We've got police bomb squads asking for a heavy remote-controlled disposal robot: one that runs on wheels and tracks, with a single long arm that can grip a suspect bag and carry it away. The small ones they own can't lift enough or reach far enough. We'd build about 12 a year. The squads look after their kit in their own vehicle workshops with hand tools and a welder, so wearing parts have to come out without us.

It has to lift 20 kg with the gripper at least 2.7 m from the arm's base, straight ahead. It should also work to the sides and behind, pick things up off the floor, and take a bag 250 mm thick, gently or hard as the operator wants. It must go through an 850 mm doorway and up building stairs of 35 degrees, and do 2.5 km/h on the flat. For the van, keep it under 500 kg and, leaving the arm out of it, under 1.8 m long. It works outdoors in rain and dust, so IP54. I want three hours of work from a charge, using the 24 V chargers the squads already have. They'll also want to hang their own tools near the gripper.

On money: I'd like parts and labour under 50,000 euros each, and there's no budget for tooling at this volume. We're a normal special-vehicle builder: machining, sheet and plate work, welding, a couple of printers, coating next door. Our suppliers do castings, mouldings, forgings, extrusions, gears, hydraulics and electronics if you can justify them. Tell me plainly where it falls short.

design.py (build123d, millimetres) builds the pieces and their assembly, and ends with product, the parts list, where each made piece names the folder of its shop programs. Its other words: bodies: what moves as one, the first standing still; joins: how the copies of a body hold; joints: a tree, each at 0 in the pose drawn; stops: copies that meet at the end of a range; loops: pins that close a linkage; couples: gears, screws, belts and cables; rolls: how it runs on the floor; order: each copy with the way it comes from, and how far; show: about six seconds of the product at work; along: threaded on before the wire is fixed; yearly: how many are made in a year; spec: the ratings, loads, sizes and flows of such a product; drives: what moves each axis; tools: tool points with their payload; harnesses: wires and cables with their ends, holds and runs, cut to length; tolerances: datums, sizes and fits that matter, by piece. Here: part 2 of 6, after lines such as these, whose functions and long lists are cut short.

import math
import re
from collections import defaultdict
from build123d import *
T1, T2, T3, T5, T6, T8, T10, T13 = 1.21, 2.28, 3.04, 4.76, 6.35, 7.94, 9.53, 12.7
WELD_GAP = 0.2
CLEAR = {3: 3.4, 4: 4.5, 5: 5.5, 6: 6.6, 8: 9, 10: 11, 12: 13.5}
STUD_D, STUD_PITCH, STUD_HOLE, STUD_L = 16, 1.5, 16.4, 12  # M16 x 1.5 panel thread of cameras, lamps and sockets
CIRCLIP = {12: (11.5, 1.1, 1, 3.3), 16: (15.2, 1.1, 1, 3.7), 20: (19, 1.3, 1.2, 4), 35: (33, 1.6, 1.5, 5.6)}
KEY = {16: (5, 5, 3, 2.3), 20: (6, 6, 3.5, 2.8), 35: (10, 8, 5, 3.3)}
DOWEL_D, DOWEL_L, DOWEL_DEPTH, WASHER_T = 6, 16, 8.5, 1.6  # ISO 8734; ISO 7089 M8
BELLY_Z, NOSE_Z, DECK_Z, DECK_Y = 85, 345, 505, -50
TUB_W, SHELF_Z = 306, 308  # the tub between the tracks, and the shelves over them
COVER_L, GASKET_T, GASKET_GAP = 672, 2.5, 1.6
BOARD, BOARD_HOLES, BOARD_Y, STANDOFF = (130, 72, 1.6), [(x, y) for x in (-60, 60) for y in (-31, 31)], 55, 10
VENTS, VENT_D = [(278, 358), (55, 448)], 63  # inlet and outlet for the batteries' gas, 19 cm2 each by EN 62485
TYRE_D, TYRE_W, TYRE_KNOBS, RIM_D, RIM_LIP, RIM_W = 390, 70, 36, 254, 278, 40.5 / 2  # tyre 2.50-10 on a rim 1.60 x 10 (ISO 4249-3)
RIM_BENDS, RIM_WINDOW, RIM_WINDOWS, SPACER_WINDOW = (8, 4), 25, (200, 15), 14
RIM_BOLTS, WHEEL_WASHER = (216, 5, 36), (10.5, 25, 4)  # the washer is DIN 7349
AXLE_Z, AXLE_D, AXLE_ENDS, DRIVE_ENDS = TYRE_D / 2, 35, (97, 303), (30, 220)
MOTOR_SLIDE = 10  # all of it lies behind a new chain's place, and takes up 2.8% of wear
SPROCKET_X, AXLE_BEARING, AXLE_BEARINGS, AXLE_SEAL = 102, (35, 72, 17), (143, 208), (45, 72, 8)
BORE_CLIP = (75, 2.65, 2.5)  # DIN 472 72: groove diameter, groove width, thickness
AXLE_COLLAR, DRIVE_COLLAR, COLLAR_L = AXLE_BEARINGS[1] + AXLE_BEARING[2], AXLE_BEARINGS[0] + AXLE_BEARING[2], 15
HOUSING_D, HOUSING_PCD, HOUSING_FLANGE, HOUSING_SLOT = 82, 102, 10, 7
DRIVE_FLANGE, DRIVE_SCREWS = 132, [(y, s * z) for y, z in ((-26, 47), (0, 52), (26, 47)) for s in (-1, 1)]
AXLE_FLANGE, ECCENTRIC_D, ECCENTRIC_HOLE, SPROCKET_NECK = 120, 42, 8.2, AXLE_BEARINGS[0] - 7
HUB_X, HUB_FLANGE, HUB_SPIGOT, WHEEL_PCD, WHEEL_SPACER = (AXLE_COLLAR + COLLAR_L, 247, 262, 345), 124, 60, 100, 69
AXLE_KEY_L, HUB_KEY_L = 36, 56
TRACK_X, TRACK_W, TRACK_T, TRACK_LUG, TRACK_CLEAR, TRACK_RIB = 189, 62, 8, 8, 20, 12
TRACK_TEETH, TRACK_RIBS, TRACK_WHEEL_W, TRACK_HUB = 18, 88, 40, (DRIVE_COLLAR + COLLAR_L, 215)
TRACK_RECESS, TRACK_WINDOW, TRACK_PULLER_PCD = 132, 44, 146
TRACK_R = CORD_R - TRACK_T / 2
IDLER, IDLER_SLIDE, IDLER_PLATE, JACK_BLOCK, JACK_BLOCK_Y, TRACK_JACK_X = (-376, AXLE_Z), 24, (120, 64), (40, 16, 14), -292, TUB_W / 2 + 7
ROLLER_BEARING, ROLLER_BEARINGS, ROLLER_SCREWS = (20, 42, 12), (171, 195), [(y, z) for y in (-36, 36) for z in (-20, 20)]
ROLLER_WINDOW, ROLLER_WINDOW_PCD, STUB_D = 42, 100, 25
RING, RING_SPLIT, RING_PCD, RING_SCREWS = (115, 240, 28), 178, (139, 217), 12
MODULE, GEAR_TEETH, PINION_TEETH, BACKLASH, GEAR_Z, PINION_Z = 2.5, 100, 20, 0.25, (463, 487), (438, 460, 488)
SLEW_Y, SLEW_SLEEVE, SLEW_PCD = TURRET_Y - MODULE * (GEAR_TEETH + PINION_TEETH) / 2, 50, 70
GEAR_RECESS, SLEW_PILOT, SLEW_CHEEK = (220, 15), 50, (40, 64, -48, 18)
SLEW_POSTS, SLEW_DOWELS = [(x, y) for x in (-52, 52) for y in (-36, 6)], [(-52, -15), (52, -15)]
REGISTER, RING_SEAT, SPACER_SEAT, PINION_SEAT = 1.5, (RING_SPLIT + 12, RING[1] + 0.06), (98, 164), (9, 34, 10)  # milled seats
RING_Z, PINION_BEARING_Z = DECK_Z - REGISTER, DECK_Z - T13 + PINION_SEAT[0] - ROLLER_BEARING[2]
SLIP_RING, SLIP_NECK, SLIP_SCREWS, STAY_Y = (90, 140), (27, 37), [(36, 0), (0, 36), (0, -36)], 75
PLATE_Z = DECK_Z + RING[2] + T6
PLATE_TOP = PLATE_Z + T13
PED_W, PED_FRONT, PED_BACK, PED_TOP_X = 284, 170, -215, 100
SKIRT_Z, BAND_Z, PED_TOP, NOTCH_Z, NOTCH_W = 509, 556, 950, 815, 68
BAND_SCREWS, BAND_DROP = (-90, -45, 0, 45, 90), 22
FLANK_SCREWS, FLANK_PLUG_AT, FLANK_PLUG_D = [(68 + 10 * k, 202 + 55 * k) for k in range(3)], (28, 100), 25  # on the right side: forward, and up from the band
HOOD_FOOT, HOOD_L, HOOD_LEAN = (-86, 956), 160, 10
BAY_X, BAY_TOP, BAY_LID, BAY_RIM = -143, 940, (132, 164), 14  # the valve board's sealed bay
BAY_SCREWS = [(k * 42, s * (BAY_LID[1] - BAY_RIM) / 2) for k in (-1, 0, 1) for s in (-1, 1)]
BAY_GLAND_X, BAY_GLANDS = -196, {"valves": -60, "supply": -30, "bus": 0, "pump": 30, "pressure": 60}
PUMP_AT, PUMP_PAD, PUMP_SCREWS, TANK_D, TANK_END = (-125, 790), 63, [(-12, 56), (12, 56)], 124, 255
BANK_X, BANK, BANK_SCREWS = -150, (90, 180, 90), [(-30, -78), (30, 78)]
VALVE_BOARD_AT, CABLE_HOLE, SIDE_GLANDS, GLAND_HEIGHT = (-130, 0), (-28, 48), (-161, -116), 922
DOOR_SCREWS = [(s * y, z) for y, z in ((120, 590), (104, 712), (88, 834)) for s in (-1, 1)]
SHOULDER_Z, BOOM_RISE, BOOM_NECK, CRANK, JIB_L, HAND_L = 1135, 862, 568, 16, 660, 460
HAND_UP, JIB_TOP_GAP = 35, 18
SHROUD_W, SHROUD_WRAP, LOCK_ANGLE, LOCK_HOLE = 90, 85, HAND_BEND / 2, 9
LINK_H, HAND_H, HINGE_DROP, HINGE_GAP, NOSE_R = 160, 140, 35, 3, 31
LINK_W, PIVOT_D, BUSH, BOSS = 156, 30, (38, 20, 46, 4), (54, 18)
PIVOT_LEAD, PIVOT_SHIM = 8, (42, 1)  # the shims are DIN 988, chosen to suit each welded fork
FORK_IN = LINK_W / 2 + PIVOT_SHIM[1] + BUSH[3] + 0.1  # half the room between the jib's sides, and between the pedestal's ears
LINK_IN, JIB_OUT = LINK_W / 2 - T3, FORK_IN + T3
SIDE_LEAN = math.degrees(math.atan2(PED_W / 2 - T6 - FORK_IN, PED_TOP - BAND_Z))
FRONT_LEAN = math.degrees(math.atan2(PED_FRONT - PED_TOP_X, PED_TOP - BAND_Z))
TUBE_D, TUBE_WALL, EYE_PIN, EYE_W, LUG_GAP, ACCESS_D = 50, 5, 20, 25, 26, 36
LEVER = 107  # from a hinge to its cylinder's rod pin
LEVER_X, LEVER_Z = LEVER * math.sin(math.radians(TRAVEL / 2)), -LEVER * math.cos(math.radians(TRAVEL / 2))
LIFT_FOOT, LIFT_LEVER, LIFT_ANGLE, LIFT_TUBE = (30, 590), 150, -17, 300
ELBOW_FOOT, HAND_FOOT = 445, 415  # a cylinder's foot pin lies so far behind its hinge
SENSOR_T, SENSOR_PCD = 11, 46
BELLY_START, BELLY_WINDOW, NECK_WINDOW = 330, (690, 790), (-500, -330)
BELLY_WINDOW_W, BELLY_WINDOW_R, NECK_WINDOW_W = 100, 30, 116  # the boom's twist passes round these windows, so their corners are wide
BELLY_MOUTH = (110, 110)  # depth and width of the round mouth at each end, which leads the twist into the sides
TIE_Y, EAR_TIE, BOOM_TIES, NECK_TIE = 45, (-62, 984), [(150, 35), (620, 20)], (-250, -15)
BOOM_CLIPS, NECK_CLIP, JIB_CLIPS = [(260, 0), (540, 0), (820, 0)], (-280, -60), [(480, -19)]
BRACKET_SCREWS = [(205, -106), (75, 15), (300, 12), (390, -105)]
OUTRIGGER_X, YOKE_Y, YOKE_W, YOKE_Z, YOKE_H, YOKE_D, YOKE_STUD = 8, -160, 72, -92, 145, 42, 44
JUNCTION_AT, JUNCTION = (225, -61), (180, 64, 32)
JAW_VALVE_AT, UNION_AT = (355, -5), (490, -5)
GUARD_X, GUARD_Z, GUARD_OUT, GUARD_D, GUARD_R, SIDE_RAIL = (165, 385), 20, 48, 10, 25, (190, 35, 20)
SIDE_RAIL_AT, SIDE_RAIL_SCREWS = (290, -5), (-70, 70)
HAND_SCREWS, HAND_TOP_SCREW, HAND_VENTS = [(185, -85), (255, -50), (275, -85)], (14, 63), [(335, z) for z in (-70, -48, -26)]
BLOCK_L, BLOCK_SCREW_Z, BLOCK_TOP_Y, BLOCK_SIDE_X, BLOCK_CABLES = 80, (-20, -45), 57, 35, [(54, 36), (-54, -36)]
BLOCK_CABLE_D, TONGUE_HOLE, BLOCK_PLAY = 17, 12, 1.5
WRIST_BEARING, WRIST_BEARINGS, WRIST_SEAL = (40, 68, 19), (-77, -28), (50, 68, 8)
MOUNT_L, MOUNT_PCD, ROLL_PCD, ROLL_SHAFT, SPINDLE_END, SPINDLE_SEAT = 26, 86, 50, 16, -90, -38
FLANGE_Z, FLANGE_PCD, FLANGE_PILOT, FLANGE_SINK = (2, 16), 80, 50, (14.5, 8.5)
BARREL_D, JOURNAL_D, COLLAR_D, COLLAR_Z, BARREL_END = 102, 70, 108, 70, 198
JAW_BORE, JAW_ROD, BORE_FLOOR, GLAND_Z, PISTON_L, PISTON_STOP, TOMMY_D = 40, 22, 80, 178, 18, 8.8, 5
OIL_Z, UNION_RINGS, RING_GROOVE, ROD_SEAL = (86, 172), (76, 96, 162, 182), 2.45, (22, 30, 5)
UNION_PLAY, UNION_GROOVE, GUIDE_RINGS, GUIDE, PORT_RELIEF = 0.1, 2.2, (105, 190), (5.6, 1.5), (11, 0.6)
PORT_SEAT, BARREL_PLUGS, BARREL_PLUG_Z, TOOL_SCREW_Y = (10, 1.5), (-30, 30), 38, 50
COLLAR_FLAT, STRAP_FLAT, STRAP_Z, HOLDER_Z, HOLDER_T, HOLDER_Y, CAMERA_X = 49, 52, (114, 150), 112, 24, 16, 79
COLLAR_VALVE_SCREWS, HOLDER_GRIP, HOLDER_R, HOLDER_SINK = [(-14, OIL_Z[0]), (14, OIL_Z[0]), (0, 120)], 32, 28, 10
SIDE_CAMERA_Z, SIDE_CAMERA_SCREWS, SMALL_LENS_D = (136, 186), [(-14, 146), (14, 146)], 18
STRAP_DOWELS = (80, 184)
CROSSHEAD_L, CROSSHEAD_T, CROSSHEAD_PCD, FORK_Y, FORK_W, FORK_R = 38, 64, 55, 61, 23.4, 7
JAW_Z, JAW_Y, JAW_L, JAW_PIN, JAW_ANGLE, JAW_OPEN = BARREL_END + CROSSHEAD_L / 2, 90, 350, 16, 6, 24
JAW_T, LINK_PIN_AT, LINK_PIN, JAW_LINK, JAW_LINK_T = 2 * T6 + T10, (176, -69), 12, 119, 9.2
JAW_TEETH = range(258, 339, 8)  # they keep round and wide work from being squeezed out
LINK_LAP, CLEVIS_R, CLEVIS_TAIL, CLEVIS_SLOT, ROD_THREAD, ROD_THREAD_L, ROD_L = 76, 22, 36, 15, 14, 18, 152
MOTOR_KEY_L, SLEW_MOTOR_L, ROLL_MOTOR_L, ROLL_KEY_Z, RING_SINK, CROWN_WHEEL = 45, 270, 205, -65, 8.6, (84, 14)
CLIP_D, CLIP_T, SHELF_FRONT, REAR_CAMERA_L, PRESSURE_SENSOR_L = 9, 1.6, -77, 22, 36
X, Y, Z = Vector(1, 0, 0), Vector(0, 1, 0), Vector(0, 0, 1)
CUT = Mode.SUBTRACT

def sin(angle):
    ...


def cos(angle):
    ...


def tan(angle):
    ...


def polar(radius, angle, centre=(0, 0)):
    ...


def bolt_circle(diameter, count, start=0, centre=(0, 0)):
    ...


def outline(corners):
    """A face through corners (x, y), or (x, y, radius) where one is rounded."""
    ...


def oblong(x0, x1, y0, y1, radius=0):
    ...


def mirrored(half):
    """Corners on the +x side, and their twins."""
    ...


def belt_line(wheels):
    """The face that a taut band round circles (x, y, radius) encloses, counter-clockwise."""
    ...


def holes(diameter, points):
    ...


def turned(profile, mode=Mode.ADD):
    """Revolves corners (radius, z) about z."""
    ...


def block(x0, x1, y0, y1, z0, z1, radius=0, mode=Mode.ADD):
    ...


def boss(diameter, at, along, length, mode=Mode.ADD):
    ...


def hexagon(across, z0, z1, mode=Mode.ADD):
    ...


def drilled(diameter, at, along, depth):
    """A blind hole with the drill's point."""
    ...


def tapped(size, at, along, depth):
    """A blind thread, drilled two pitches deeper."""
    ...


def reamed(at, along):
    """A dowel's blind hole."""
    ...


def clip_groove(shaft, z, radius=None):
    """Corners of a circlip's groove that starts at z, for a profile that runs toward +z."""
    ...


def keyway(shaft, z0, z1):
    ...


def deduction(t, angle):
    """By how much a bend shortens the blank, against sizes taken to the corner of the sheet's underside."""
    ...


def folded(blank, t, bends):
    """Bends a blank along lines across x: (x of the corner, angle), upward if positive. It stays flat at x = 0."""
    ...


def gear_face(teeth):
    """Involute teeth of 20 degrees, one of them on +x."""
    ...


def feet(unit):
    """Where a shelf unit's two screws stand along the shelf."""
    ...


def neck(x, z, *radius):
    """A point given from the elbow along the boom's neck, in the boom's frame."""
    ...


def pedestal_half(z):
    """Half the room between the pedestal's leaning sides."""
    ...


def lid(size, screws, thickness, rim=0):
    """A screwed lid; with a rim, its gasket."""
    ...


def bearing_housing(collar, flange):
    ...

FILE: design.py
def make_drive_housing():  # its spigot follows the motor along the wall's slot; its screws are tightened last, to 18 N m
    with BuildPart() as housing:
        bearing_housing(DRIVE_COLLAR, DRIVE_FLANGE)
        with BuildSketch(Plane.XY.offset(TUB_W / 2)):
            with Locations(*DRIVE_SCREWS):
                SlotCenterToCenter(MOTOR_SLIDE, CLEAR[8])
        extrude(amount=HOUSING_FLANGE, mode=CUT)
    return housing.part


def make_housing_stop():  # an eccentric that is turned up against the drive housing, and backs it against the pull of chain and track
    with BuildPart() as stop:
        with BuildSketch():
            with Locations((-MOTOR_SLIDE / 2, 0)):
                Circle(ECCENTRIC_D / 2)
            holes(ECCENTRIC_HOLE, [(0, 0)])
            holes(TOMMY_D, [(-16, 0)])  # for a tommy bar
        extrude(amount=T8)
    return stop.part


def sleeve(bore, outside, length, edge=0.5):
    a, b = bore / 2, outside / 2
    with BuildPart() as ring:
        turned([(a + edge, 0), (b - edge, 0), (b, edge), (b, length - edge), (b - edge, length), (a + edge, length), (a, length - edge), (a, edge)])
    return ring.part


def make_bearing_spacer():  # between the outer rings
    return sleeve(AXLE_BEARING[1] - 7, AXLE_BEARING[1] - 0.2, AXLE_BEARINGS[1] - AXLE_BEARINGS[0] - AXLE_BEARING[2])


def make_track_wheel():
    near, far, r, (start, end) = TRACK_X - TRACK_WHEEL_W / 2, TRACK_X + TRACK_WHEEL_W / 2, AXLE_D / 2, TRACK_HUB
    with BuildPart() as wheel:
        turned([(TRACK_RECESS / 2, near), (TRACK_R, near), (TRACK_R, far), (26, far), (26, end),
                (r + 0.5, end), (r, end - 0.5), (r, start + 0.5), (r + 0.5, start), (TRACK_RECESS / 2, start)])
        with BuildSketch(Plane.XY.offset(near)):
            with PolarLocations(TRACK_R, TRACK_TEETH):
                Circle(TRACK_RIB / 2 + 1)
            with PolarLocations(HOUSING_PCD / 2, 6, 30):  # a key reaches the housing's screws through these
                Circle(TRACK_WINDOW / 2)
            with PolarLocations(TRACK_PULLER_PCD / 2, 3):  # for a puller's bolts
                Circle(CLEAR[6] / 2)
        extrude(amount=TRACK_WHEEL_W, mode=CUT)
        keyway(AXLE_D, start, end)
    return wheel.part


def make_hub():
    (start, back, face, end), r, spigot, flange = HUB_X, AXLE_D / 2, HUB_SPIGOT / 2 - 0.15, HUB_FLANGE / 2
    with BuildPart() as hub:
        turned([(r + 1, start), (32, start), (32, back), (flange - 1, back), (flange, back + 1), (flange, face), (spigot, face), (spigot, end - 1),
                (spigot - 1, end), (24, end), (24, AXLE_ENDS[1] + 1), (r, AXLE_ENDS[1] + 1), (r, start + 1)])
        for x, y in bolt_circle(WHEEL_PCD, 5):
            boss(10, (x, y, back), Z, face - back, CUT)
        keyway(AXLE_D, start, AXLE_ENDS[1] + 1)
    return hub.part


def make_axle_washer():
    with BuildPart() as washer:
        with BuildSketch():
            Circle(23)
            holes(CLEAR[12], [(0, 0)])
        extrude(amount=T6)
    return washer.part


def make_wheel_spacer():
    with BuildPart() as spacer:
        add(sleeve(HUB_SPIGOT, HUB_FLANGE - 4, WHEEL_SPACER, 1))
        boss(82, (0, 0, 8), Z, WHEEL_SPACER, CUT)
        for x, y in bolt_circle(WHEEL_PCD, 5):
            boss(CLEAR[10], (x, y, 0), Z, WHEEL_SPACER, CUT)
        for x, y in bolt_circle(WHEEL_PCD + 1, 5, 24) + bolt_circle(WHEEL_PCD + 1, 5, 48):
            boss(SPACER_WINDOW, (x, y, 0), Z, WHEEL_SPACER, CUT)
    return spacer.part


def make_rim_half():
    seat, lip, (heel, flare) = RIM_D / 2, RIM_LIP / 2, RIM_BENDS
    with BuildPart() as rim:
        turned([(HUB_SPIGOT / 2, 0), (seat, 0, heel + T3), (seat, RIM_W, flare), (lip, RIM_W), (lip, RIM_W + T3),
                (seat - T3, RIM_W + T3, flare + T3), (seat - T3, T3, heel), (HUB_SPIGOT / 2, T3)])
        for x, y in bolt_circle(WHEEL_PCD, 5):
            boss(CLEAR[10], (x, y, 0), Z, T3, CUT)
        for x, y in bolt_circle(*RIM_WINDOWS):
            boss(RIM_WINDOW, (x, y, 0), Z, T3, CUT)
        for x, y in bolt_circle(*RIM_BOLTS):  # these keep the rim shut when the wheel is off
            boss(CLEAR[6], (x, y, 0), Z, T3, CUT)
    return rim.part


def make_roller_plate():
    with BuildPart() as plate:
        with BuildSketch():
            RectangleRounded(92, 60, 10)
            holes(STUB_D + WELD_GAP, [(0, 0)])
            holes(CLEAR[6], ROLLER_SCREWS)
        extrude(amount=T6)
    return plate.part


def make_idler_plate():  # its jack screw slides it forward, which takes up 48 of the track's length; then its four screws clamp it
    with BuildPart() as plate:
        with BuildSketch():
            RectangleRounded(*IDLER_PLATE, 10)
            holes(STUB_D + WELD_GAP, [(0, 0)])
            with Locations(*ROLLER_SCREWS):
                SlotCenterToCenter(IDLER_SLIDE, HOUSING_SLOT, mode=CUT)
        extrude(amount=T8)
    return plate.part


def make_roller_stub():  # welded from behind into its chamfer, and dressed flush
    wall, r, clip = TUB_W / 2, ROLLER_BEARING[0] / 2, ROLLER_BEARINGS[1] + ROLLER_BEARING[2]
    with BuildPart() as stub:
        turned([(0, wall + 1), (STUB_D / 2 - 3, wall + 1), (STUB_D / 2, wall + 4), (STUB_D / 2, ROLLER_BEARINGS[0]), (r, ROLLER_BEARINGS[0]),
                *clip_groove(20, clip), (r, clip + 3.5), (r - 0.5, clip + 4), (0, clip + 4)])
    return stub.part


def make_track_roller():
    near, far, r, seat = TRACK_X - TRACK_WHEEL_W / 2, TRACK_X + TRACK_WHEEL_W / 2, TRACK_R - TRACK_RIB / 2, ROLLER_BEARING[1] / 2 - 0.045
    a, b = ROLLER_BEARINGS[0] + ROLLER_BEARING[2], ROLLER_BEARINGS[1]
    with BuildPart() as roller:
        turned([(seat + 1, near), (r - 0.5, near), (r, near + 0.5), (r, far - 0.5), (r - 0.5, far), (seat + 1, far), (seat, far - 1),
                (seat, b), (seat - 3, b), (seat - 3, a), (seat, a), (seat, near + 1)])
        for x, y in bolt_circle(ROLLER_WINDOW_PCD, 6, 30):  # a key reaches the plate's screws through these
            boss(ROLLER_WINDOW, (x, y, near), Z, TRACK_WHEEL_W, CUT)
    return roller.part


# ---------------------------------------------------------------- turret

def make_slew_gear():
    pilot = RING[0] / 2 - 0.02
    with BuildPart() as gear:
        extrude(Pos(0, 0, GEAR_Z[0]) * gear_face(GEAR_TEETH), GEAR_Z[1] - GEAR_Z[0], dir=Z)
        turned([(0, GEAR_Z[1]), (80, GEAR_Z[1]), (80, RING_Z), (pilot, RING_Z), (pilot, RING_Z + 3), (pilot - 1, RING_Z + 4), (0, RING_Z + 4)])
        boss(106, (0, 0, GEAR_Z[0]), Z, 50, CUT)
        boss(GEAR_RECESS[0], (0, 0, GEAR_Z[0]), Z, GEAR_RECESS[1], CUT)
        for x, y in bolt_circle(RING_PCD[0], RING_SCREWS):
            boss(CLEAR[8], (x, y, GEAR_Z[0]), Z, RING_Z - GEAR_Z[0], CUT)
    return gear.part


def make_slew_pinion():
    hub, low, high = PINION_Z
    with BuildPart() as pinion:
        extrude(Pos(0, 0, low) * gear_face(PINION_TEETH), high - low, dir=Z)
        boss(38, (0, 0, hub), Z, low - hub)
        boss(20, (0, 0, hub), Z, high - hub, CUT)
        keyway(20, hub, high)
    return pinion.part


def make_slew_motor_plate():  # milled in one with the two cheeks that are dowelled under the deck
    inner, outer, front, back = SLEW_CHEEK
    top = T10 + SLEW_SLEEVE
    with BuildPart() as plate:
        with BuildSketch():
            add(outline(mirrored([(outer, front, 6), (outer, back + 12, 14), (14, STAY_Y + 14, 14)])))
            holes(SLEW_PILOT, [(0, 0)])
            holes(CLEAR[6], bolt_circle(SLEW_PCD, 4, 45))
            holes(CLEAR[8], SLEW_POSTS)
            holes(8, [(0, STAY_Y)])  # for the slip ring's torque arm
        extrude(amount=top)
        block(-inner, inner, front, back, T10, top, mode=CUT)
        block(-outer, outer, back, 2 * STAY_Y, T10, top, mode=CUT)
        for x, y in SLEW_DOWELS:
            reamed((x, y, top), -Z)
    return plate.part


def make_turret_spacer():  # centres the turret plate on the inner ring, and lifts it clear of the outer one
    pilot, rim, top = RING[0] / 2 - 0.05, SPACER_SEAT[1] / 2 - 0.05, PLATE_Z + REGISTER - RING_Z - RING[2]
    with BuildPart() as spacer:
        turned([(53, -4), (pilot - 1, -4), (pilot, -3), (pilot, 0), (rim, 0), (rim, top - 0.5), (rim - 0.5, top), (53, top)])
        for x, y in bolt_circle(RING_PCD[0], RING_SCREWS):
            boss(CLEAR[8], (x, y, 0), Z, top, CUT)
    return spacer.part


def make_turret_plate():
    with BuildPart() as plate:
        with BuildSketch():
            add(oblong(PED_BACK + T5, PED_FRONT - T3, T6 - PED_W / 2, PED_W / 2 - T6))
            add(oblong(95, 148, -110, 110, 15), mode=CUT)
            add(oblong(-190, -100, -58, 58, 15), mode=CUT)
            holes(CABLE_HOLE[1], [(CABLE_HOLE[0], 0)])
            holes(CLEAR[6], SLIP_SCREWS)
            holes(8, bolt_circle(RING_PCD[0], RING_SCREWS) + [(BANK_X + x, y) for x, y in BANK_SCREWS])
        extrude(amount=T13)
        with BuildSketch():  # the spacer's seat, milled after welding
            Circle(SPACER_SEAT[1] / 2)
            Circle(SPACER_SEAT[0] / 2, mode=CUT)
        extrude(amount=REGISTER, mode=CUT)
    return plate.part


def blank_pedestal_side(hand):
    """Its x runs up from the turret plate's underside; hand is 1 on the left, where the tank comes through."""
    band = BAND_Z - PLATE_Z
    top = band - deduction(T6, -SIDE_LEAN) + (PED_TOP - BAND_Z) / cos(SIDE_LEAN)
    ear = top - deduction(T6, SIDE_LEAN) + SHOULDER_Z - PED_TOP
    back, front, brow = PED_BACK + T5, PED_FRONT - T3, PED_TOP_X - T3
    corners = [(SKIRT_Z - PLATE_Z, back), (SKIRT_Z - PLATE_Z, front), (band - 2, front), (top - 4, brow), (top + 4, brow), (ear + 56, 42, 48),
               (ear + 56, -42, 48), (top + 4, -90), (top - 4, -90), (top - 4, back)]
    with BuildSketch() as blank:
        add(outline([(c[0], hand * c[1], *c[2:]) for c in corners]))
        holes(BOSS[0] + WELD_GAP, [(ear, 0)])
        holes(ACCESS_D, [(band + (LIFT_FOOT[1] - BAND_Z) / cos(SIDE_LEAN), hand * LIFT_FOOT[0])])  # the lift cylinder's foot pin is driven in and out here
        if hand > 0:
            holes(TANK_D + 12, [(band + (PUMP_AT[1] - BAND_Z) / cos(SIDE_LEAN), PUMP_AT[0])])
        else:
            holes(STUD_D, [(band - deduction(T6, -SIDE_LEAN) + (GLAND_HEIGHT - BAND_Z) / cos(SIDE_LEAN), -x) for x in SIDE_GLANDS])
            for d, points in ((5, FLANK_SCREWS), (FLANK_PLUG_D, [FLANK_PLUG_AT])):  # an accessory's mounting points, and its cable entry
                holes(d, [(band - deduction(T6, -SIDE_LEAN) + up, -x) for x, up in points])
    return blank.face(), T6, [(band, -SIDE_LEAN), (top, SIDE_LEAN)]


def make_left_pedestal_side():
    with BuildPart() as side:
        folded(*blank_pedestal_side(1))
    return side.part


def make_right_pedestal_side():
    with BuildPart() as side:
        folded(*blank_pedestal_side(-1))
    return side.part


def blank_pedestal_front():
    band, foot, brow = BAND_Z - PLATE_Z, PED_W / 2, FORK_IN + T6
    top, notch = (band + (z - BAND_Z) / cos(FRONT_LEAN) for z in (PED_TOP, NOTCH_Z))
    half = [(SKIRT_Z - PLATE_Z, foot), (band + 2, foot), (top, brow), (top, NOTCH_W / 2, 4), (notch, NOTCH_W / 2, NOTCH_W / 2 - 6)]
    with BuildSketch() as blank:
        add(outline(half + [(c[0], -c[1], *c[2:]) for c in half[::-1]]))
        holes(CLEAR[6], [(T13 / 2 - BAND_DROP, y) for y in BAND_SCREWS])
    return blank.face(), T3, [(band, -FRONT_LEAN)]


def make_pedestal_front():
    with BuildPart() as front:
        folded(*blank_pedestal_front())
    return front.part


def make_deck_wiper():  # sweeps grit from the slewing bearing
    with BuildPart() as wiper:
        with BuildSketch():
            add(oblong(DECK_Z + 1 - PLATE_Z, -1, -125, 125, 2))
            holes(6, [(T13 / 2 - BAND_DROP, y) for y in BAND_SCREWS])
        extrude(amount=12)
    return wiper.part


def make_pedestal_back():
    with BuildPart() as back:
        with BuildSketch():
            add(outline(mirrored([(PED_W / 2, SKIRT_Z), (PED_W / 2, BAND_Z), (FORK_IN + T6 + 1, PED_TOP - 8)])))
            add(outline(mirrored([(pedestal_half(z) - 22, z, 12) for z in (570, 842)])), mode=CUT)
            holes(5, DOOR_SCREWS)
        extrude(amount=T5)
    return back.part


def make_pedestal_door():
    with BuildPart() as door:
        with BuildSketch():
            add(outline(mirrored([(pedestal_half(z) + 3, z, 6) for z in (560, 856)])))
            holes(CLEAR[5], DOOR_SCREWS)
        extrude(amount=T3)
    return door.part


def make_pedestal_hood():  # ties the ears together behind the boom
    return strip(0, HOOD_L, FORK_IN)


def make_pump_shelf():  # also the floor of the valve board's bay
    half = pedestal_half(PUMP_AT[1] + PUMP_PAD + T6)
    with BuildPart() as shelf:
        with BuildSketch():
            add(oblong(PED_BACK + T5, SHELF_FRONT, -half, half))
            holes(CLEAR[8], [(PUMP_AT[0] + x, y) for x, y in PUMP_SCREWS])
            holes(STUD_D, [(BAY_GLAND_X, y) for y in BAY_GLANDS.values()])
            holes(3, [(VALVE_BOARD_AT[0] + y, VALVE_BOARD_AT[1] + x) for x, y in BOARD_HOLES])
        extrude(amount=T6)
    return shelf.part


def make_bay_wall():
    with BuildPart() as wall:
        with BuildSketch():
            add(outline(mirrored([(pedestal_half(z), z) for z in (PUMP_AT[1] + PUMP_PAD + T6, BAY_TOP - T5)])))
        extrude(amount=T2)
    return wall.part


def make_bay_rim():
    half = pedestal_half(BAY_TOP)
    with BuildPart() as rim:
        with BuildSketch():
            add(oblong(PED_BACK + T5 - BAY_X, SHELF_FRONT - BAY_X, -half, half))
            RectangleRounded(*(size - 2 * BAY_RIM for size in BAY_LID), 4, mode=CUT)
            holes(5, BAY_SCREWS)
        extrude(amount=T5)
    return rim.part


def make_bay_gasket():
    return lid(BAY_LID, BAY_SCREWS, GASKET_T, BAY_RIM)


def make_bay_lid():
    return lid(BAY_LID, BAY_SCREWS, T3)


def make_foot_lug():
    with BuildPart() as lug:
        with BuildSketch():
            add(outline(mirrored([(28, PLATE_TOP - LIFT_FOOT[1]), (21, 22, 20)])))
            holes(EYE_PIN, [(0, 0)])
        extrude(amount=T8)
    return lug.part


# ---------------------------------------------------------------- arm

def make_pivot_boss():
    with BuildPart() as ring:
        add(sleeve(BUSH[0], *BOSS))
        for x, y in bolt_circle(SENSOR_PCD, 2, 90):
            tapped(3, (x, y, BOSS[1]), -Z, 7)
    return ring.part


def make_pivot_cap():  # keeps dust from the bush
    with BuildPart() as cap:
        with BuildSketch():
            Circle(BOSS[0] / 2 + 1)
            holes(CLEAR[3], bolt_circle(SENSOR_PCD, 2, 90))
        extrude(amount=T3)
    return cap.part


def make_pivot_tube():
    with BuildPart() as tube:
        add(Pos(0, 0, -LINK_W / 2) * sleeve(PIVOT_D, TUBE_D, LINK_W))
        boss(PIVOT_D + 1, (0, 0, LINK_W / 2), -Z, PIVOT_LEAD, CUT)  # leads the pin in
        boss(8, (0, 0, 0), X, TUBE_D, CUT)
    return tube.part


def make_pivot_pin():
    r, end = PIVOT_D / 2 - 0.02, FORK_IN + BOSS[1] - 1
    with BuildPart() as pin:
        turned([(0, -end), (r - 1, -end), (r, 1 - end), (r, end - 1), (r - 1, end), (0, end)])
        drilled(8.2, (PIVOT_D / 2, 0, 0), -X, 6)  # for the locking screw
        drilled(6.1, (0, 0, end), -Z, 3)  # for the sensor's magnet
    return pin.part


def cross_tube(length):
    with BuildPart() as tube:
        with BuildSketch():
            Circle(TUBE_D / 2)
            Circle(TUBE_D / 2 - TUBE_WALL, mode=CUT)
        extrude(amount=length / 2, both=True)
    return tube.part


def make_boom_cross_tube():
    return cross_tube(2 * LINK_IN)


def make_jib_cross_tube():
    return cross_tube(2 * FORK_IN)


def tie_bar(half):
    """A strip across a link, with two waisted tongues that hoses and cables are tied to."""
    with BuildPart() as bar:
        with BuildSketch():
            add(oblong(-26, -12, -half, half))
            for y in (-TIE_Y, TIE_Y):
                add(oblong(-12, 12, y - 4, y + 4))
                add(oblong(10, 16, y - 8, y + 8, 2))
        extrude(amount=T3)
    return bar.part


def make_boom_tie_bar():
    return tie_bar(LINK_IN)


def make_fork_tie_bar():
    return tie_bar(FORK_IN)


def lug(eyes):
    """A plate round eyes (x, y, hole), counter-clockwise: tubes pass through the large ones, cylinder pins through the small."""
    with BuildPart() as plate:
        with BuildSketch():
            add(belt_line([(x, y, NOSE_R if d == TUBE_D else EYE_PIN) for x, y, d in eyes]))
            for x, y, d in eyes:
                holes(d + WELD_GAP * (d == TUBE_D), [(x, y)])
        extrude(amount=T8)
    return plate.part


def make_lift_lug():
    return lug([(0, 0, TUBE_D), (*polar(LIFT_LEVER, LIFT_ANGLE), EYE_PIN), (LIFT_TUBE, 0, TUBE_D)])


def make_lever_lug():
    return lug([(0, 0, TUBE_D), (LEVER, 0, EYE_PIN)])


def make_jib_lug():
    return lug([(-LEVER, 0, EYE_PIN), (0, 0, TUBE_D), (JIB_L - HAND_FOOT - LEVER_X - LEVER, 0, EYE_PIN), (0, 0, TUBE_D)])


def make_boom_side():
    top, low = LINK_H / 2, HINGE_DROP - LINK_H
    with BuildPart() as side:
        with BuildSketch():
            add(outline([(-42, -42, 36), (70, -top, 60), (BOOM_RISE - LINK_H * tan(CRANK / 2), -top), neck(-70, low, 15), neck(*polar(NOSE_R, -40)), neck(0, 0),
                         neck(-HINGE_GAP, 0), neck(-HINGE_GAP, HINGE_DROP), (BOOM_RISE, top), (70, top, 60), (-42, 42, 36)]))
            with Locations(neck(0, 0)):
                Circle(NOSE_R)
            holes(TUBE_D + WELD_GAP, [(0, 0), neck(0, 0)])
            holes(ACCESS_D, [polar(LIFT_LEVER, LIFT_ANGLE), neck(-ELBOW_FOOT, LEVER_Z)])  # the cylinder pins pass here
            holes(CLEAR[5], BOOM_CLIPS + [neck(*NECK_CLIP)])
        extrude(amount=T3)
    return side.part


def blank_boom_top():
    """Its x runs along the boom from the lift lug's outer tube."""
    inset = T2 * tan(CRANK / 2)
    corner = BOOM_RISE - inset - LIFT_TUBE
    end = corner - deduction(T2, -CRANK) + BOOM_NECK - inset - HINGE_GAP
    return oblong(90 - LIFT_TUBE, end, -LINK_IN, LINK_IN), T2, [(corner, -CRANK)]


def make_boom_top():
    with BuildPart() as top:
        folded(*blank_boom_top())
    return top.part


def blank_boom_belly():
    """Its x runs along the boom from the middle of its rise."""
    inset = LINK_H * tan(CRANK / 2)
    corner, (depth, width) = BOOM_RISE / 2 - inset, BELLY_MOUTH
    start, end = BELLY_START - BOOM_RISE / 2 - depth, corner + BOOM_NECK - inset - 190 + depth
    with BuildSketch() as blank:
        add(oblong(start, end, -LINK_IN, LINK_IN))
        with Locations((start, 0), (end, 0)):
            SlotOverall(2 * depth, width, mode=CUT)
        add(oblong(*(x - BOOM_RISE / 2 for x in BELLY_WINDOW), -BELLY_WINDOW_W / 2, BELLY_WINDOW_W / 2, BELLY_WINDOW_R), mode=CUT)
        with Locations((corner + BOOM_NECK - inset + sum(NECK_WINDOW) / 2, 0)):  # a spanner reaches the elbow cylinder's ports here
            SlotOverall(NECK_WINDOW[1] - NECK_WINDOW[0], NECK_WINDOW_W, mode=CUT)
    return blank.face(), T2, [(corner, -CRANK)]


def make_boom_belly():
    with BuildPart() as belly:
        folded(*blank_boom_belly())
    return belly.part


def jib_side(screws, union):
    low = HINGE_DROP - LINK_H
    with BuildPart() as side:
        with BuildSketch():
            add(belt_line([(0, 0, HINGE_DROP), (30, low + 25, 25), (JIB_L - 25, low + 25, 25), (JIB_L, 0, HINGE_DROP)]))
            holes(BOSS[0] + WELD_GAP, [(0, 0), (JIB_L, 0)])
            holes(ACCESS_D, [(LEVER_X, LEVER_Z), (JIB_L - HAND_FOOT, LEVER_Z)])
            holes(STUD_HOLE, [union])
            if screws:
                holes(CLEAR[5], screws)
        extrude(amount=T3)
    return side.part


def junction_screws():
    return [(x, JUNCTION_AT[1]) for x in feet((JUNCTION_AT[0], JUNCTION[0]))]


def make_left_jib_side():
    return jib_side([], UNION_AT)


def make_right_jib_side():
    return jib_side(BRACKET_SCREWS + junction_screws() + JIB_CLIPS, JAW_VALVE_AT)


def strip(x0, x1, half, thickness=T3):
    with BuildPart() as plate:
        with BuildSketch():
            add(oblong(x0, x1, -half, half))
        extrude(amount=thickness)
    return plate.part


def make_jib_top():
    return strip(HINGE_GAP, JIB_L - JIB_TOP_GAP, FORK_IN, thickness=T2)


def make_jib_belly():
    return strip(225, JIB_L - 190, FORK_IN, thickness=T2)


def hand_side(screws, vents=()):
    low = HINGE_DROP - HAND_H
    with BuildPart() as side:
        with BuildSketch():
            add(outline([(0, 0), polar(NOSE_R, 195), (-2, low + 27, 15), (58, low + 27, 12), (70, low, 10),  # cut away beside the cylinder's pin
                         (HAND_L, low), (HAND_L, HINGE_DROP), (HINGE_GAP, HINGE_DROP), (HINGE_GAP, 0)]))
            Circle(NOSE_R)
            holes(TUBE_D + WELD_GAP, [(0, 0)])
            holes(CLEAR[6], [(HAND_L + z, HINGE_DROP - HAND_H / 2 + s * BLOCK_SIDE_X) for z in BLOCK_SCREW_Z for s in (-1, 1)])
            holes(CLEAR[5], screws)
            for at in vents:
                with Locations(at):
                    SlotOverall(70, 8, mode=CUT)
        extrude(amount=T3)
    return side.part


def make_left_hand_side():
    return hand_side([(SIDE_RAIL_AT[0] + x, SIDE_RAIL_AT[1]) for x in SIDE_RAIL_SCREWS])


def make_right_hand_side():
    return hand_side(HAND_SCREWS, HAND_VENTS)


def blank_hand_top(tongue):
    with BuildSketch() as blank:
        add(oblong(HINGE_GAP, HAND_L, -LINK_IN, LINK_IN))
        add(oblong(-tongue, HAND_L, -SHROUD_W / 2, SHROUD_W / 2))
        holes(CLEAR[6], [(HAND_L + z, s * BLOCK_TOP_Y) for z in BLOCK_SCREW_Z for s in (-1, 1)])
    return blank.face()

def make_hand_top():
    """Its tongue is rolled round the pivot. It runs under the jib's top, and keeps the hinge's gap shut."""
    with BuildPart() as top:
        extrude(blank_hand_top(0), T3, dir=Z)
        revolve(top.faces().sort_by(Axis.X)[0], Axis((0, 0, T3 - HINGE_DROP), -Y), SHROUD_WRAP)
        boss(LOCK_HOLE, (0, 0, T3 - HINGE_DROP), (-sin(LOCK_ANGLE), 0, cos(LOCK_ANGLE)), HINGE_DROP + 1, CUT)  # for the pin's locking screw
        boss(5, (*HAND_TOP_SCREW, 0), Z, T3, CUT)
    return top.part


def make_hand_belly():
    return strip(160, HAND_L, LINK_IN, thickness=T2)


def make_side_guard():
    length = GUARD_X[1] - GUARD_X[0]
    with BuildPart() as guard:
        with BuildLine(Plane.XZ):
            FilletPolyline((0, 0), (0, GUARD_OUT), (length, GUARD_OUT), (length, 0), radius=GUARD_R)
        with BuildSketch():
            Circle(GUARD_D / 2)
        sweep()
    return guard.part


def make_accessory_rail():
    with BuildPart() as bar:
        with BuildSketch():
            Rectangle(SIDE_RAIL[0], SIDE_RAIL[2])
            holes(CLEAR[5], [(x, 0) for x in SIDE_RAIL_SCREWS])
            holes(8, [(x, 0) for x in (-40, 0, 40)])  # for a disruptor's clamp
        extrude(amount=SIDE_RAIL[1])
    return bar.part


def blank_elbow_bracket():
    """Its x runs along the jib from the rod pin; the tab behind is folded out to carry the camera yoke."""
    corner = OUTRIGGER_X - LEVER_X
    tip = corner + deduction(T5, 90) + YOKE_Y + JIB_OUT - 20
    low, high = YOKE_Z - 20, YOKE_Z + 20
    with BuildSketch() as blank:
        add(outline([(tip, low, 4), (corner + 20, low), (corner + 30, -120), (320, -120, 15), (320, 28, 15), (-35, 28, 15), (corner + 20, high), (tip, high, 4)]))
        with Locations((-LEVER_X, 0)):
            holes(CLEAR[5], BRACKET_SCREWS)
            holes(5, junction_screws())
            holes(ACCESS_D, [(LEVER_X, LEVER_Z), (JIB_L - HAND_FOOT, LEVER_Z)])
            holes(STUD_HOLE, [JAW_VALVE_AT])
            with Locations((130, 0), (235, 0), (362, -70)):
                SlotOverall(70, 28, mode=CUT)
    return blank.face(), T5, [(corner, 90)]


def make_elbow_bracket():
    with BuildPart() as bracket:
        folded(*blank_elbow_bracket())
    return bracket.part


def blank_camera_yoke():
    with BuildSketch() as blank:
        RectangleRounded(YOKE_W + 2 * (YOKE_D - deduction(T3, 90)), YOKE_H, 10)
        holes(STUD_HOLE, [(0, -YOKE_STUD), (0, YOKE_STUD)])
    return blank.face(), T3, [(-YOKE_W / 2, 90), (YOKE_W / 2, 90)]


def make_camera_yoke():
    with BuildPart() as yoke:
        folded(*blank_camera_yoke())
    return yoke.part


# ---------------------------------------------------------------- wrist and pincer

def make_wrist_block():
    """Slides into the welded hand with room to spare, seats on its top, and is shimmed to its sides."""
    high, wide, seat = HAND_H / 2 - T3, LINK_IN - T1, WRIST_BEARING[1] / 2
    a, b = WRIST_BEARINGS[0] + WRIST_BEARING[2], WRIST_BEARINGS[1]
    with BuildPart() as housing:
        block(BLOCK_PLAY - high, high, -wide, wide, -BLOCK_L, 0, 6)
        turned([(0, -BLOCK_L), (seat + 0.5, -BLOCK_L), (seat, 0.5 - BLOCK_L), (seat, a), (seat - 3, a), (seat - 3, b), (seat, b), (seat, -0.5), (seat + 0.5, 0), (0, 0)], CUT)
        for x, y in BLOCK_CABLES:
            boss(BLOCK_CABLE_D, (x, y, 0), -Z, BLOCK_L, CUT)
        drilled(TONGUE_HOLE, (-STRAP_FLAT - T6 / 2, 0, 0), -Z, 12)  # for the torque strap's tongue
        for z in BLOCK_SCREW_Z:
            for s in (-1, 1):
                tapped(6, (high, s * BLOCK_TOP_Y, z), -X, 15)
                tapped(6, (s * BLOCK_SIDE_X, wide, z), -Y, 15)
                tapped(6, (s * BLOCK_SIDE_X, -wide, z), Y, 15)
        for x, y in bolt_circle(MOUNT_PCD, 4):
            tapped(6, (x, y, -BLOCK_L), Z, 12)
    return housing.part


def make_block_shim():  # its gauge is chosen to suit the welded hand
    with BuildPart() as shim:
        with BuildSketch():
            add(oblong(-BLOCK_SIDE_X - 12, BLOCK_SIDE_X + 12, BLOCK_SCREW_Z[1] - 12, 0, 3))
            holes(CLEAR[6] + 0.4, [(s * BLOCK_SIDE_X, z) for z in BLOCK_SCREW_Z for s in (-1, 1)])
        extrude(amount=T1)
    return shim.part


def make_roll_motor_mount():
    back, pilot = -BLOCK_L - MOUNT_L, WRIST_BEARING[1] / 2 - 0.02
    with BuildPart() as mount:
        turned([(18, back), (49, back), (50, back + 1), (50, -BLOCK_L), (pilot, -BLOCK_L), (pilot, 2 - BLOCK_L), (pilot - 0.5, 2.5 - BLOCK_L),
                (31, 2.5 - BLOCK_L), (31, back + 7), (17.5, back + 7), (17.5, back + 0.5)])
        for x, y in bolt_circle(MOUNT_PCD, 4):
            boss(CLEAR[6], (x, y, back), Z, MOUNT_L, CUT)
        for x, y in bolt_circle(ROLL_PCD, 4, 45):
            boss(CLEAR[6], (x, y, back), Z, 7, CUT)
    return mount.part


def make_spindle():  # M40 x 1.5 for its lock nut
    r, seal, flange, pilot = WRIST_BEARING[0] / 2, WRIST_SEAL[0] / 2, BARREL_D / 2, FLANGE_PILOT / 2 - 0.02
    journal = r + 0.005  # k6
    (back, face), shoulder = FLANGE_Z, WRIST_BEARINGS[1] + WRIST_BEARING[2]
    relief = WRIST_BEARINGS[0] - 1
    with BuildPart() as spindle:
        turned([(ROLL_SHAFT / 2, SPINDLE_END), (r - 1.2, SPINDLE_END), (r, SPINDLE_END + 1.2), (r, relief), (r - 1.2, relief), (r - 1.2, relief + 3), (journal, relief + 3),
                (journal, shoulder), (seal - 1, shoulder), (seal, shoulder + 2), (seal, back), (flange - 1, back), (flange, back + 1), (flange, face), (pilot, face),
                (pilot, face + 3), (pilot - 1, face + 4), (12, face + 4), (12, SPINDLE_SEAT), (ROLL_SHAFT / 2, SPINDLE_SEAT - (12 - ROLL_SHAFT / 2) / tan(59))])
        keyway(ROLL_SHAFT, SPINDLE_END, SPINDLE_SEAT + 1)
        for x, y in bolt_circle(FLANGE_PCD, 6):
            boss(CLEAR[8], (x, y, back), Z, face - back, CUT)
            boss(FLANGE_SINK[0], (x, y, back), Z, FLANGE_SINK[1], CUT)
    return spindle.part


def ring_groove(radius, z, width=4, depth=RING_GROOVE):
    """Corners of a groove on a diameter, for a profile that runs toward +z: as it stands, for an O-ring of 3 mm cord (ISO 3601)."""
    return [(radius, z - width / 2), (radius - depth, z - width / 2), (radius - depth, z + width / 2), (radius, z + width / 2)]


def make_wrist_barrel():
    """The jaws' cylinder. Its journal, with two oil grooves between rotary seals (ISO 7425-1), is the rotor of the rotary union."""
    face, outer, r, bore = FLANGE_Z[1], BARREL_D / 2, JOURNAL_D / 2 - UNION_PLAY, JAW_BORE / 2
    grooves = sorted([ring_groove(r, z) for z in OIL_Z] + [ring_groove(r, z, UNION_GROOVE, RING_GROOVE - UNION_PLAY) for z in UNION_RINGS]
                     + [ring_groove(r, z, GUIDE[0], GUIDE[1] - UNION_PLAY + 0.02) for z in GUIDE_RINGS], key=lambda g: g[0][1])
    with BuildPart() as barrel:
        turned([(0, face + 44), (FLANGE_PILOT / 2, face + 44), (FLANGE_PILOT / 2, face + 0.5), (FLANGE_PILOT / 2 + 0.5, face),
                (outer - 0.5, face), (outer, face + 0.5), (outer, COLLAR_Z - 0.5), (outer - 0.5, COLLAR_Z), (r, COLLAR_Z), *(c for g in grooves for c in g),
                (r, BARREL_END - 2), (r - 1, BARREL_END), (bore + 2, BARREL_END), (bore + 2, BARREL_END - 4), (bore + 0.7, BARREL_END - 4), (bore, BARREL_END - 6),
                (bore, BORE_FLOOR), (0, BORE_FLOOR)])
        for x, y in bolt_circle(FLANGE_PCD, 6):
            tapped(8, (x, y, face), Z, 17)
        for x, y in bolt_circle(CROSSHEAD_PCD, 6, 30):
            tapped(6, (x, y, BARREL_END), -Z, 14)
        for z in OIL_Z:
            boss(3, (0, 0, z), X, JOURNAL_D / 2, CUT)
        for a in BARREL_PLUGS:  # a bar holds the barrel here while the spindle's nut is set; plugged afterwards
            tapped(8, (*polar(outer, a), BARREL_PLUG_Z), -Vector(polar(1, a)), 18)
    return barrel.part


def make_union_collar():
    """The rotary union's still sleeve. Its ports open into ramped reliefs, so that the seals pass them unharmed."""
    start, end, bore, (width, depth) = COLLAR_Z + 0.2, BARREL_END - 0.2, JOURNAL_D / 2, PORT_RELIEF
    with BuildPart() as collar:
        add(Pos(0, 0, start) * sleeve(JOURNAL_D, COLLAR_D, end - start, 1.5))
        for z in OIL_Z:
            ramp = [(0, width / 2 + 1.5), (bore, width / 2 + 1.5), (bore + depth, width / 2)]
            turned([(r, z - half) for r, half in ramp] + [(r, z + half) for r, half in ramp[::-1]], CUT)
        block(COLLAR_FLAT, COLLAR_D, -40, 40, HOLDER_Z - 1, HOLDER_Z + HOLDER_T + 1, mode=CUT)
        block(-COLLAR_D, -STRAP_FLAT, -40, 40, start, end, mode=CUT)
        block(-40, 40, -COLLAR_D, -COLLAR_FLAT, start, end, mode=CUT)
        block(-40, 40, STRAP_FLAT, COLLAR_D, OIL_Z[1] - 13, OIL_Z[1] + 13, mode=CUT)
        for s in (-1, 1):
            tapped(5, (COLLAR_FLAT, s * HOLDER_Y, HOLDER_Z + HOLDER_T / 2), -X, 10)
        for z in STRAP_Z:
            tapped(6, (-STRAP_FLAT, 0, z), X, 11.5)
        for z in STRAP_DOWELS:
            reamed((-STRAP_FLAT, 0, z), X)
        for x, z in COLLAR_VALVE_SCREWS + SIDE_CAMERA_SCREWS:
            tapped(5, (x, -COLLAR_FLAT, z), Y, 9)
        boss(PORT_SEAT[0], (0, -COLLAR_FLAT, OIL_Z[0]), Y, PORT_SEAT[1], CUT)  # for an O-ring 6 x 2 under the valve
        boss(4, (0, 0, OIL_Z[0]), -Y, COLLAR_D, CUT)
        boss(10, (0, 0, OIL_Z[1]), Y, COLLAR_D, CUT)  # M10 x 1 oil port
    return collar.part


def make_torque_strap():  # keeps the collar from turning; its two dowels take the seals' drag
    with BuildPart() as strap:
        with BuildSketch():
            add(outline(mirrored([(4.9, -10), (4.9, 3), (15, 15), (15, STRAP_DOWELS[1] + 10, 5)])))
            holes(CLEAR[6], [(0, z) for z in STRAP_Z])
            holes(DOWEL_D, [(0, z) for z in STRAP_DOWELS])
        extrude(amount=T6)
    return strap.part


def make_camera_holder():
    foot = COLLAR_FLAT - CAMERA_X
    with BuildPart() as holder:
        with BuildSketch():
            add(belt_line([(0, 0, HOLDER_R), (foot + 2, 21, 2), (foot + 2, -21, 2)]))
            holes(STUD_D, [(0, 0)])
        extrude(amount=HOLDER_T)
        for s in (-1, 1):
            boss(CLEAR[5], (foot, s * HOLDER_Y, HOLDER_T / 2), X, 60, CUT)
            boss(HOLDER_SINK, (foot + HOLDER_GRIP, s * HOLDER_Y, HOLDER_T / 2), X, 30, CUT)
    return holder.part


def make_rod_gland():
    r, bore = JAW_BORE / 2 - 0.03, JAW_ROD / 2
    with BuildPart() as gland:
        turned([(bore + 0.5, GLAND_Z), (r - 0.5, GLAND_Z), (r, GLAND_Z + 1), *ring_groove(r, GLAND_Z + 6), (r, BARREL_END - 4), (r + 1.8, BARREL_END - 4),
                (r + 1.8, BARREL_END), (ROD_SEAL[1] / 2, BARREL_END), (ROD_SEAL[1] / 2, BARREL_END - 5.5), (bore, BARREL_END - 5.5), (bore, GLAND_Z + 0.5)])
    return gland.part


def make_piston_rod():  # M14 x 1.5 for the clevis
    r, rod, thread, end = JAW_BORE / 2 - 0.04, JAW_ROD / 2 - 0.02, ROD_THREAD / 2, ROD_L + ROD_THREAD_L
    with BuildPart() as piston:
        turned([(0, 0), (r - 0.5, 0), (r, 1), *ring_groove(r, PISTON_L / 2), (r, PISTON_L),
                (rod + 3, PISTON_L), (rod + 3, PISTON_L + PISTON_STOP), (rod, PISTON_L + PISTON_STOP),  # meets the gland while the port is still open
                (rod, ROD_L - 2), (rod - 0.7, ROD_L),
                (thread - 1.1, ROD_L), (thread - 1.1, ROD_L + 3), (thread, ROD_L + 3), (thread, end - 1.2), (thread - 1.2, end), (0, end)])
        boss(TOMMY_D, (0, -JAW_ROD, ROD_L - 10), Y, 2 * JAW_ROD, CUT)  # a bar holds the rod here while the clevis is tightened
    return piston.part


def make_clevis():
    with BuildPart() as clevis:
        with BuildSketch():
            add(belt_line([(0, 0, CLEVIS_R), (3 - CLEVIS_TAIL, 14, 3), (3 - CLEVIS_TAIL, -14, 3)]))
            holes(LINK_PIN, [(0, 0)])
        extrude(amount=JAW_T / 2, both=True)
        block(-CLEVIS_SLOT, 30, -30, 30, -T10 / 2 - 0.1, T10 / 2 + 0.1, mode=CUT)
        boss(ROD_THREAD, (-CLEVIS_TAIL, 0, 0), X, CLEVIS_TAIL - CLEVIS_SLOT + 3, CUT)
        drilled(12.5, (-CLEVIS_TAIL, 0, 0), X, CLEVIS_TAIL - CLEVIS_SLOT + 6)
    return clevis.part


def make_crosshead():
    with BuildPart() as head:
        with BuildSketch():
            SlotCenterToCenter(2 * JAW_Y, CROSSHEAD_L, rotation=90)
            holes(JAW_PIN, [(0, -JAW_Y), (0, JAW_Y)])
        extrude(amount=CROSSHEAD_T / 2, both=True)
        with BuildSketch(Plane.YZ):
            for y0, y1 in ((FORK_Y, 2 * JAW_Y), (-2 * JAW_Y, -FORK_Y)):
                add(oblong(y0, y1, -FORK_W / 2, FORK_W / 2, FORK_R))
        extrude(amount=CROSSHEAD_L, both=True, mode=CUT)
        boss(JAW_ROD + 1, (-CROSSHEAD_L / 2, 0, 0), X, CROSSHEAD_L, CUT)
        for y, z in bolt_circle(CROSSHEAD_PCD, 6):
            boss(CLEAR[6], (-CROSSHEAD_L / 2, y, z), X, CROSSHEAD_L, CUT)
        for s in (-1, 1):  # for the tools that are carried between the jaws
            tapped(6, (0, s * TOOL_SCREW_Y, CROSSHEAD_T / 2), -Z, 18)
    return head.part


def jaw_face():
    """A shut jaw from its pivot: x toward the tip, y away from the other jaw."""
    grip, heel, waist, tip = 0.2 - JAW_Y, (100, 11), (232, -40), (JAW_L, 9 - JAW_Y)
    with BuildSketch() as jaw:
        teeth = [(x + dx, grip + dy) for x in JAW_TEETH for dx, dy in ((-3, 0), (0, 2.5), (3, 0))]
        add(outline([(-17, 18, 16), (-17, -16, 16), (78, -24, 30), (160, -80), (190, grip), *teeth, (JAW_L, grip, 2), (*tip, 4), (*waist, 200), (*heel, 40)]))
        holes(JAW_PIN, [(0, 0)])
        with Locations(Location((50, -3), -4)):
            SlotOverall(52, 13, mode=CUT)
        with Locations(Location((96, -12), 75), Location((160, -36), 75)):
            SlotOverall(24, 9, mode=CUT)
        holes(10, [(116, -24), (204, -56)])
        holes(9, [(x, grip - 1) for x in (205, 223, 241)])  # notches for wire and rod
        holes(9, [(x, waist[1] + 1 + (x - waist[0]) * (tip[1] - waist[1]) / (tip[0] - waist[0])) for x in (245, 263, 281)])
    return jaw.face()


def make_jaw_plate():
    with BuildPart() as plate:
        with BuildSketch():
            add(jaw_face())
            holes(LINK_PIN, [LINK_PIN_AT])
        extrude(amount=T6)
    return plate.part


def make_jaw_core():
    with BuildPart() as core:
        with BuildSketch():
            add(jaw_face())
            add(belt_line([(*LINK_PIN_AT, 14), (*polar(90, 186, LINK_PIN_AT), 14), (*polar(90, 225, LINK_PIN_AT), 14)]), mode=CUT)  # room for the link
        extrude(amount=T10)
    return core.part


def make_jaw_link():
    """Halved at the clevis end, where it laps its twin."""
    with BuildPart() as link:
        with BuildSketch():
            add(belt_line([(0, 0, 12), (JAW_LINK, 0, 12)]))
            holes(LINK_PIN, [(0, 0), (JAW_LINK, 0)])
        extrude(amount=JAW_LINK_T / 2, both=True)
        block(-20, LINK_LAP, -20, 20, -0.1, JAW_LINK_T, mode=CUT)
    return link.part


def headed_pin(diameter, grip):
    """Its neck is a drive fit in the near cheek, so that the eye turns on the pin and not the pin in the cheeks."""
    r, neck, head, clip = diameter / 2 - 0.025, diameter / 2 + 0.02, diameter / 2 + 4, grip + 0.3
    with BuildPart() as pin:
        turned([(0, -4), (head - 1, -4), (head, -3), (head, 0), (neck, 0), (neck, 5), (r, 6), *clip_groove(diameter, clip, r),
                (r, clip + 3.2), (r - 0.8, clip + 4), (0, clip + 4)])
    return pin.part


def make_cylinder_pin():
    return headed_pin(EYE_PIN, LUG_GAP + 2 * T8)


def make_jaw_pivot_pin():
    return headed_pin(JAW_PIN, CROSSHEAD_T)


def make_link_pin():
    return headed_pin(LINK_PIN, JAW_T)


def bare_board():
    with BuildPart() as board:
        with BuildSketch():
            Rectangle(*BOARD[:2])
            holes(3.2, BOARD_HOLES)
        extrude(amount=BOARD[2])
    return board.part


def make_main_board():
    return bare_board()


def make_valve_board():
    return bare_board()


# ---------------------------------------------------------------- standard parts

CAP_HEAD = {3: 5.5, 4: 7, 5: 8.5, 6: 10, 8: 13, 10: 16, 12: 18}
BUTTON_HEAD = {3: 5.7, 5: 9.5, 6: 10.5, 8: 14}
SOCKET = {3: 2.5, 4: 3, 5: 4, 6: 5, 8: 6, 10: 8, 12: 10}


def make_screw(piece):
    standard, d, length = re.match(r"(\w+) M(\d+)x(\d+)", PIECES[piece]["bought"]).groups()
    d, length = int(d), int(length)
    r, cap = d / 2, CAP_HEAD[d] / 2
    head = {"ISO4762": [(r, 0), (cap, 0), (cap, 0.9 * d), (cap - 0.1 * d, d), (0, d)],
            "ISO7380": [(r, 0), (BUTTON_HEAD.get(d, d) / 2, 0), (BUTTON_HEAD.get(d, d) / 2, 0.1 * d), (0.68 * d, 0.37 * d), (0.38 * d, 0.55 * d), (0, 0.55 * d)],
            "ISO10642": [(r, -0.62 * d), (1.12 * d, 0), (0, 0)]}.get(standard, [(r, 0), (0, 0)])
    with BuildPart() as screw:
        turned([(0, -length), (r - 0.1 * d, -length), (r, 0.1 * d - length), *head])
        if standard == "ISO4017":
            hexagon(2 * cap, 0, 0.64 * d)
        else:
            hexagon(SOCKET[d] if standard == "ISO4762" else 0.6 * d, head[-1][1] - 0.4 * d, head[-1][1], CUT)
    return screw.part


def nut(d, across, height):
    with BuildPart() as body:
        hexagon(across, 0, height)
        Hole(d / 2)
    return body.part


def lock_nut():
    with BuildPart() as body:
        hexagon(10, 0, 5.2)
        turned([(0, 5.2), (4.7, 5.2), (4.7, 6.3), (4, 7), (0, 7)])
        Hole(3)
    return body.part


def make_tow_nut():
    return lock_nut()


def make_rim_nut():
    return lock_nut()


def make_wheel_washer():
    return sleeve(*WHEEL_WASHER, 0.2)


def make_dowel():
    r = DOWEL_D / 2
    with BuildPart() as pin:
        turned([(0, 0), (r - 0.3, 0), (r, 1), (r, DOWEL_L - 1), (r - 0.3, DOWEL_L), (0, DOWEL_L)])
    return pin.part


def make_jack_nut():
    return nut(8, 13, 6.8)


def make_weld_nut():
    return nut(5, 9, 4)


def make_blanking_plug():
    with BuildPart() as plug:
        turned([(0, -8), (FLANK_PLUG_D / 2, -8), (FLANK_PLUG_D / 2, 0), (17, 0), (17, 6, 4), (0, 6)])
        hexagon(10, 0, 6, CUT)
    return plug.part


def make_cable_boot():
    r, lip = CABLE_HOLE[1] / 2, SLIP_NECK[0] / 2 - 0.5  # its lip grips the slip ring's potted neck
    with BuildPart() as boot:
        turned([(r - 3, -T13), (r - 0.5, -T13), (r + 0.5, 2 - T13), (r + 0.5, 0), (r + 3, 0), (r + 3, 3), (lip + 2, 20), (lip, 20), (lip, 18), (r - 3, 4)])
    return boot.part


def make_panel_nut():
    return nut(STUD_D, 19, 2.8)


def make_switch_nut():
    return nut(22, 27, 5)


def make_vent_nut():
    return nut(VENT_D, 70, 5)


def make_spindle_nut():
    with BuildPart() as body:
        turned([(20, 0), (25, 0), (29, 2.5), (29, 9), (20, 9)])
        with PolarLocations(29, 4):
            Box(5, 6, 20, mode=CUT)
    return body.part


def make_standoff():
    with BuildPart() as post:
        hexagon(5.5, 0, STANDOFF)
        boss(3, (0, 0, 0), -Z, 6)
        boss(3, (0, 0, STANDOFF), -Z, 7.5, CUT)
    return post.part


def make_slew_sleeve():
    return sleeve(8.4, 18, SLEW_SLEEVE)


def make_pivot_bush():
    outside, length, flange, thick = BUSH
    with BuildPart() as bush:
        turned([(PIVOT_D / 2, -thick), (flange / 2, -thick), (flange / 2, 0), (outside / 2, 0), (outside / 2, length - thick - 0.6),
                (outside / 2 - 0.6, length - thick), (PIVOT_D / 2, length - thick)])
    return bush.part


def make_motor_washer():
    return sleeve(8.4, 16, WASHER_T, 0.1)


def make_pivot_shim():
    return sleeve(PIVOT_D + 0.1, *PIVOT_SHIM, 0.1)


def circlip(shaft):
    groove, _, thick, lug_h = CIRCLIP[shaft]
    with BuildPart() as ring:
        with BuildSketch():
            with Locations((0, 0.13 * lug_h)):
                Circle(groove / 2 + 0.52 * lug_h)
            add(oblong(-1.4 * lug_h, 1.4 * lug_h, -groove / 2 - 0.85 * lug_h, -0.3 * groove, 1))
            Circle(groove / 2 - 0.02, mode=CUT)  # it grips the groove's floor
            add(oblong(-0.4 * lug_h, 0.4 * lug_h, -groove, 0), mode=CUT)
            holes(0.4 * lug_h, [(s * 0.9 * lug_h, -groove / 2 - 0.35 * lug_h) for s in (-1, 1)])
        extrude(amount=thick)
    return ring.part


def make_bore_circlip():
    r = BORE_CLIP[0] / 2
    with BuildPart() as ring:
        with BuildSketch():
            Circle(r)
            with Locations((0, -1.5)):
                Circle(r - 4.9, mode=CUT)
            add(oblong(-13, 13, 3 - r, 8.8 - r, 2))
            add(oblong(-4.8, 4.8, -2 * r, 0), mode=CUT)
            holes(3, [(s * 9, 5.5 - r) for s in (-1, 1)])
        extrude(amount=BORE_CLIP[2])
    return ring.part


def make_circlip_12():
    return circlip(12)


def make_circlip_16():
    return circlip(16)


def make_circlip_20():
    return circlip(20)


def make_circlip_35():
    return circlip(35)


def key(shaft, length):
    with BuildPart() as bar:
        with BuildSketch():
            SlotOverall(length, KEY[shaft][0])
        extrude(amount=KEY[shaft][1])
    return bar.part


def make_axle_key():
    return key(AXLE_D, AXLE_KEY_L)


def make_hub_key():
    return key(AXLE_D, HUB_KEY_L)


def make_slew_key():
    return key(20, MOTOR_KEY_L)


def make_roll_key():
    return key(ROLL_SHAFT, MOTOR_KEY_L)


def bearing_ring(sizes, inner, taper=0):
    """One ring of a bearing (bore, outside, width), with its share of the rolling elements' room."""
    bore, outside, width = sizes
    split = bore / 2 + 0.16 * (outside - bore) + (-0.02 if inner else 0.02) + taper
    edge = bore / 2 if inner else outside / 2
    with BuildPart() as ring:
        turned([(edge, 0), (split + taper, 0), (split - taper, width), (edge, width)])
    return ring.part


def make_axle_bearing_inner_ring():
    return bearing_ring(AXLE_BEARING, True)


def make_axle_bearing_outer_ring():
    return bearing_ring(AXLE_BEARING, False)


def make_roller_bearing_inner_ring():
    return bearing_ring(ROLLER_BEARING, True)


def make_roller_bearing_outer_ring():
    return bearing_ring(ROLLER_BEARING, False)


def make_wrist_bearing_inner_ring():
    return bearing_ring(WRIST_BEARING, True, 2.5)


def make_wrist_bearing_outer_ring():
    return bearing_ring(WRIST_BEARING, False, 2.5)


def make_slewing_bearing_inner_ring():
    split = RING_SPLIT / 2 - 0.03
    with BuildPart() as ring:
        turned([(RING[0] / 2, 0), (split, 0), (split, 6), (split + 8, 14), (split, 22), (split, RING[2]), (RING[0] / 2, RING[2])])
        with Locations(*bolt_circle(RING_PCD[0], RING_SCREWS)):
            Hole(CLEAR[8] / 2)
    return ring.part
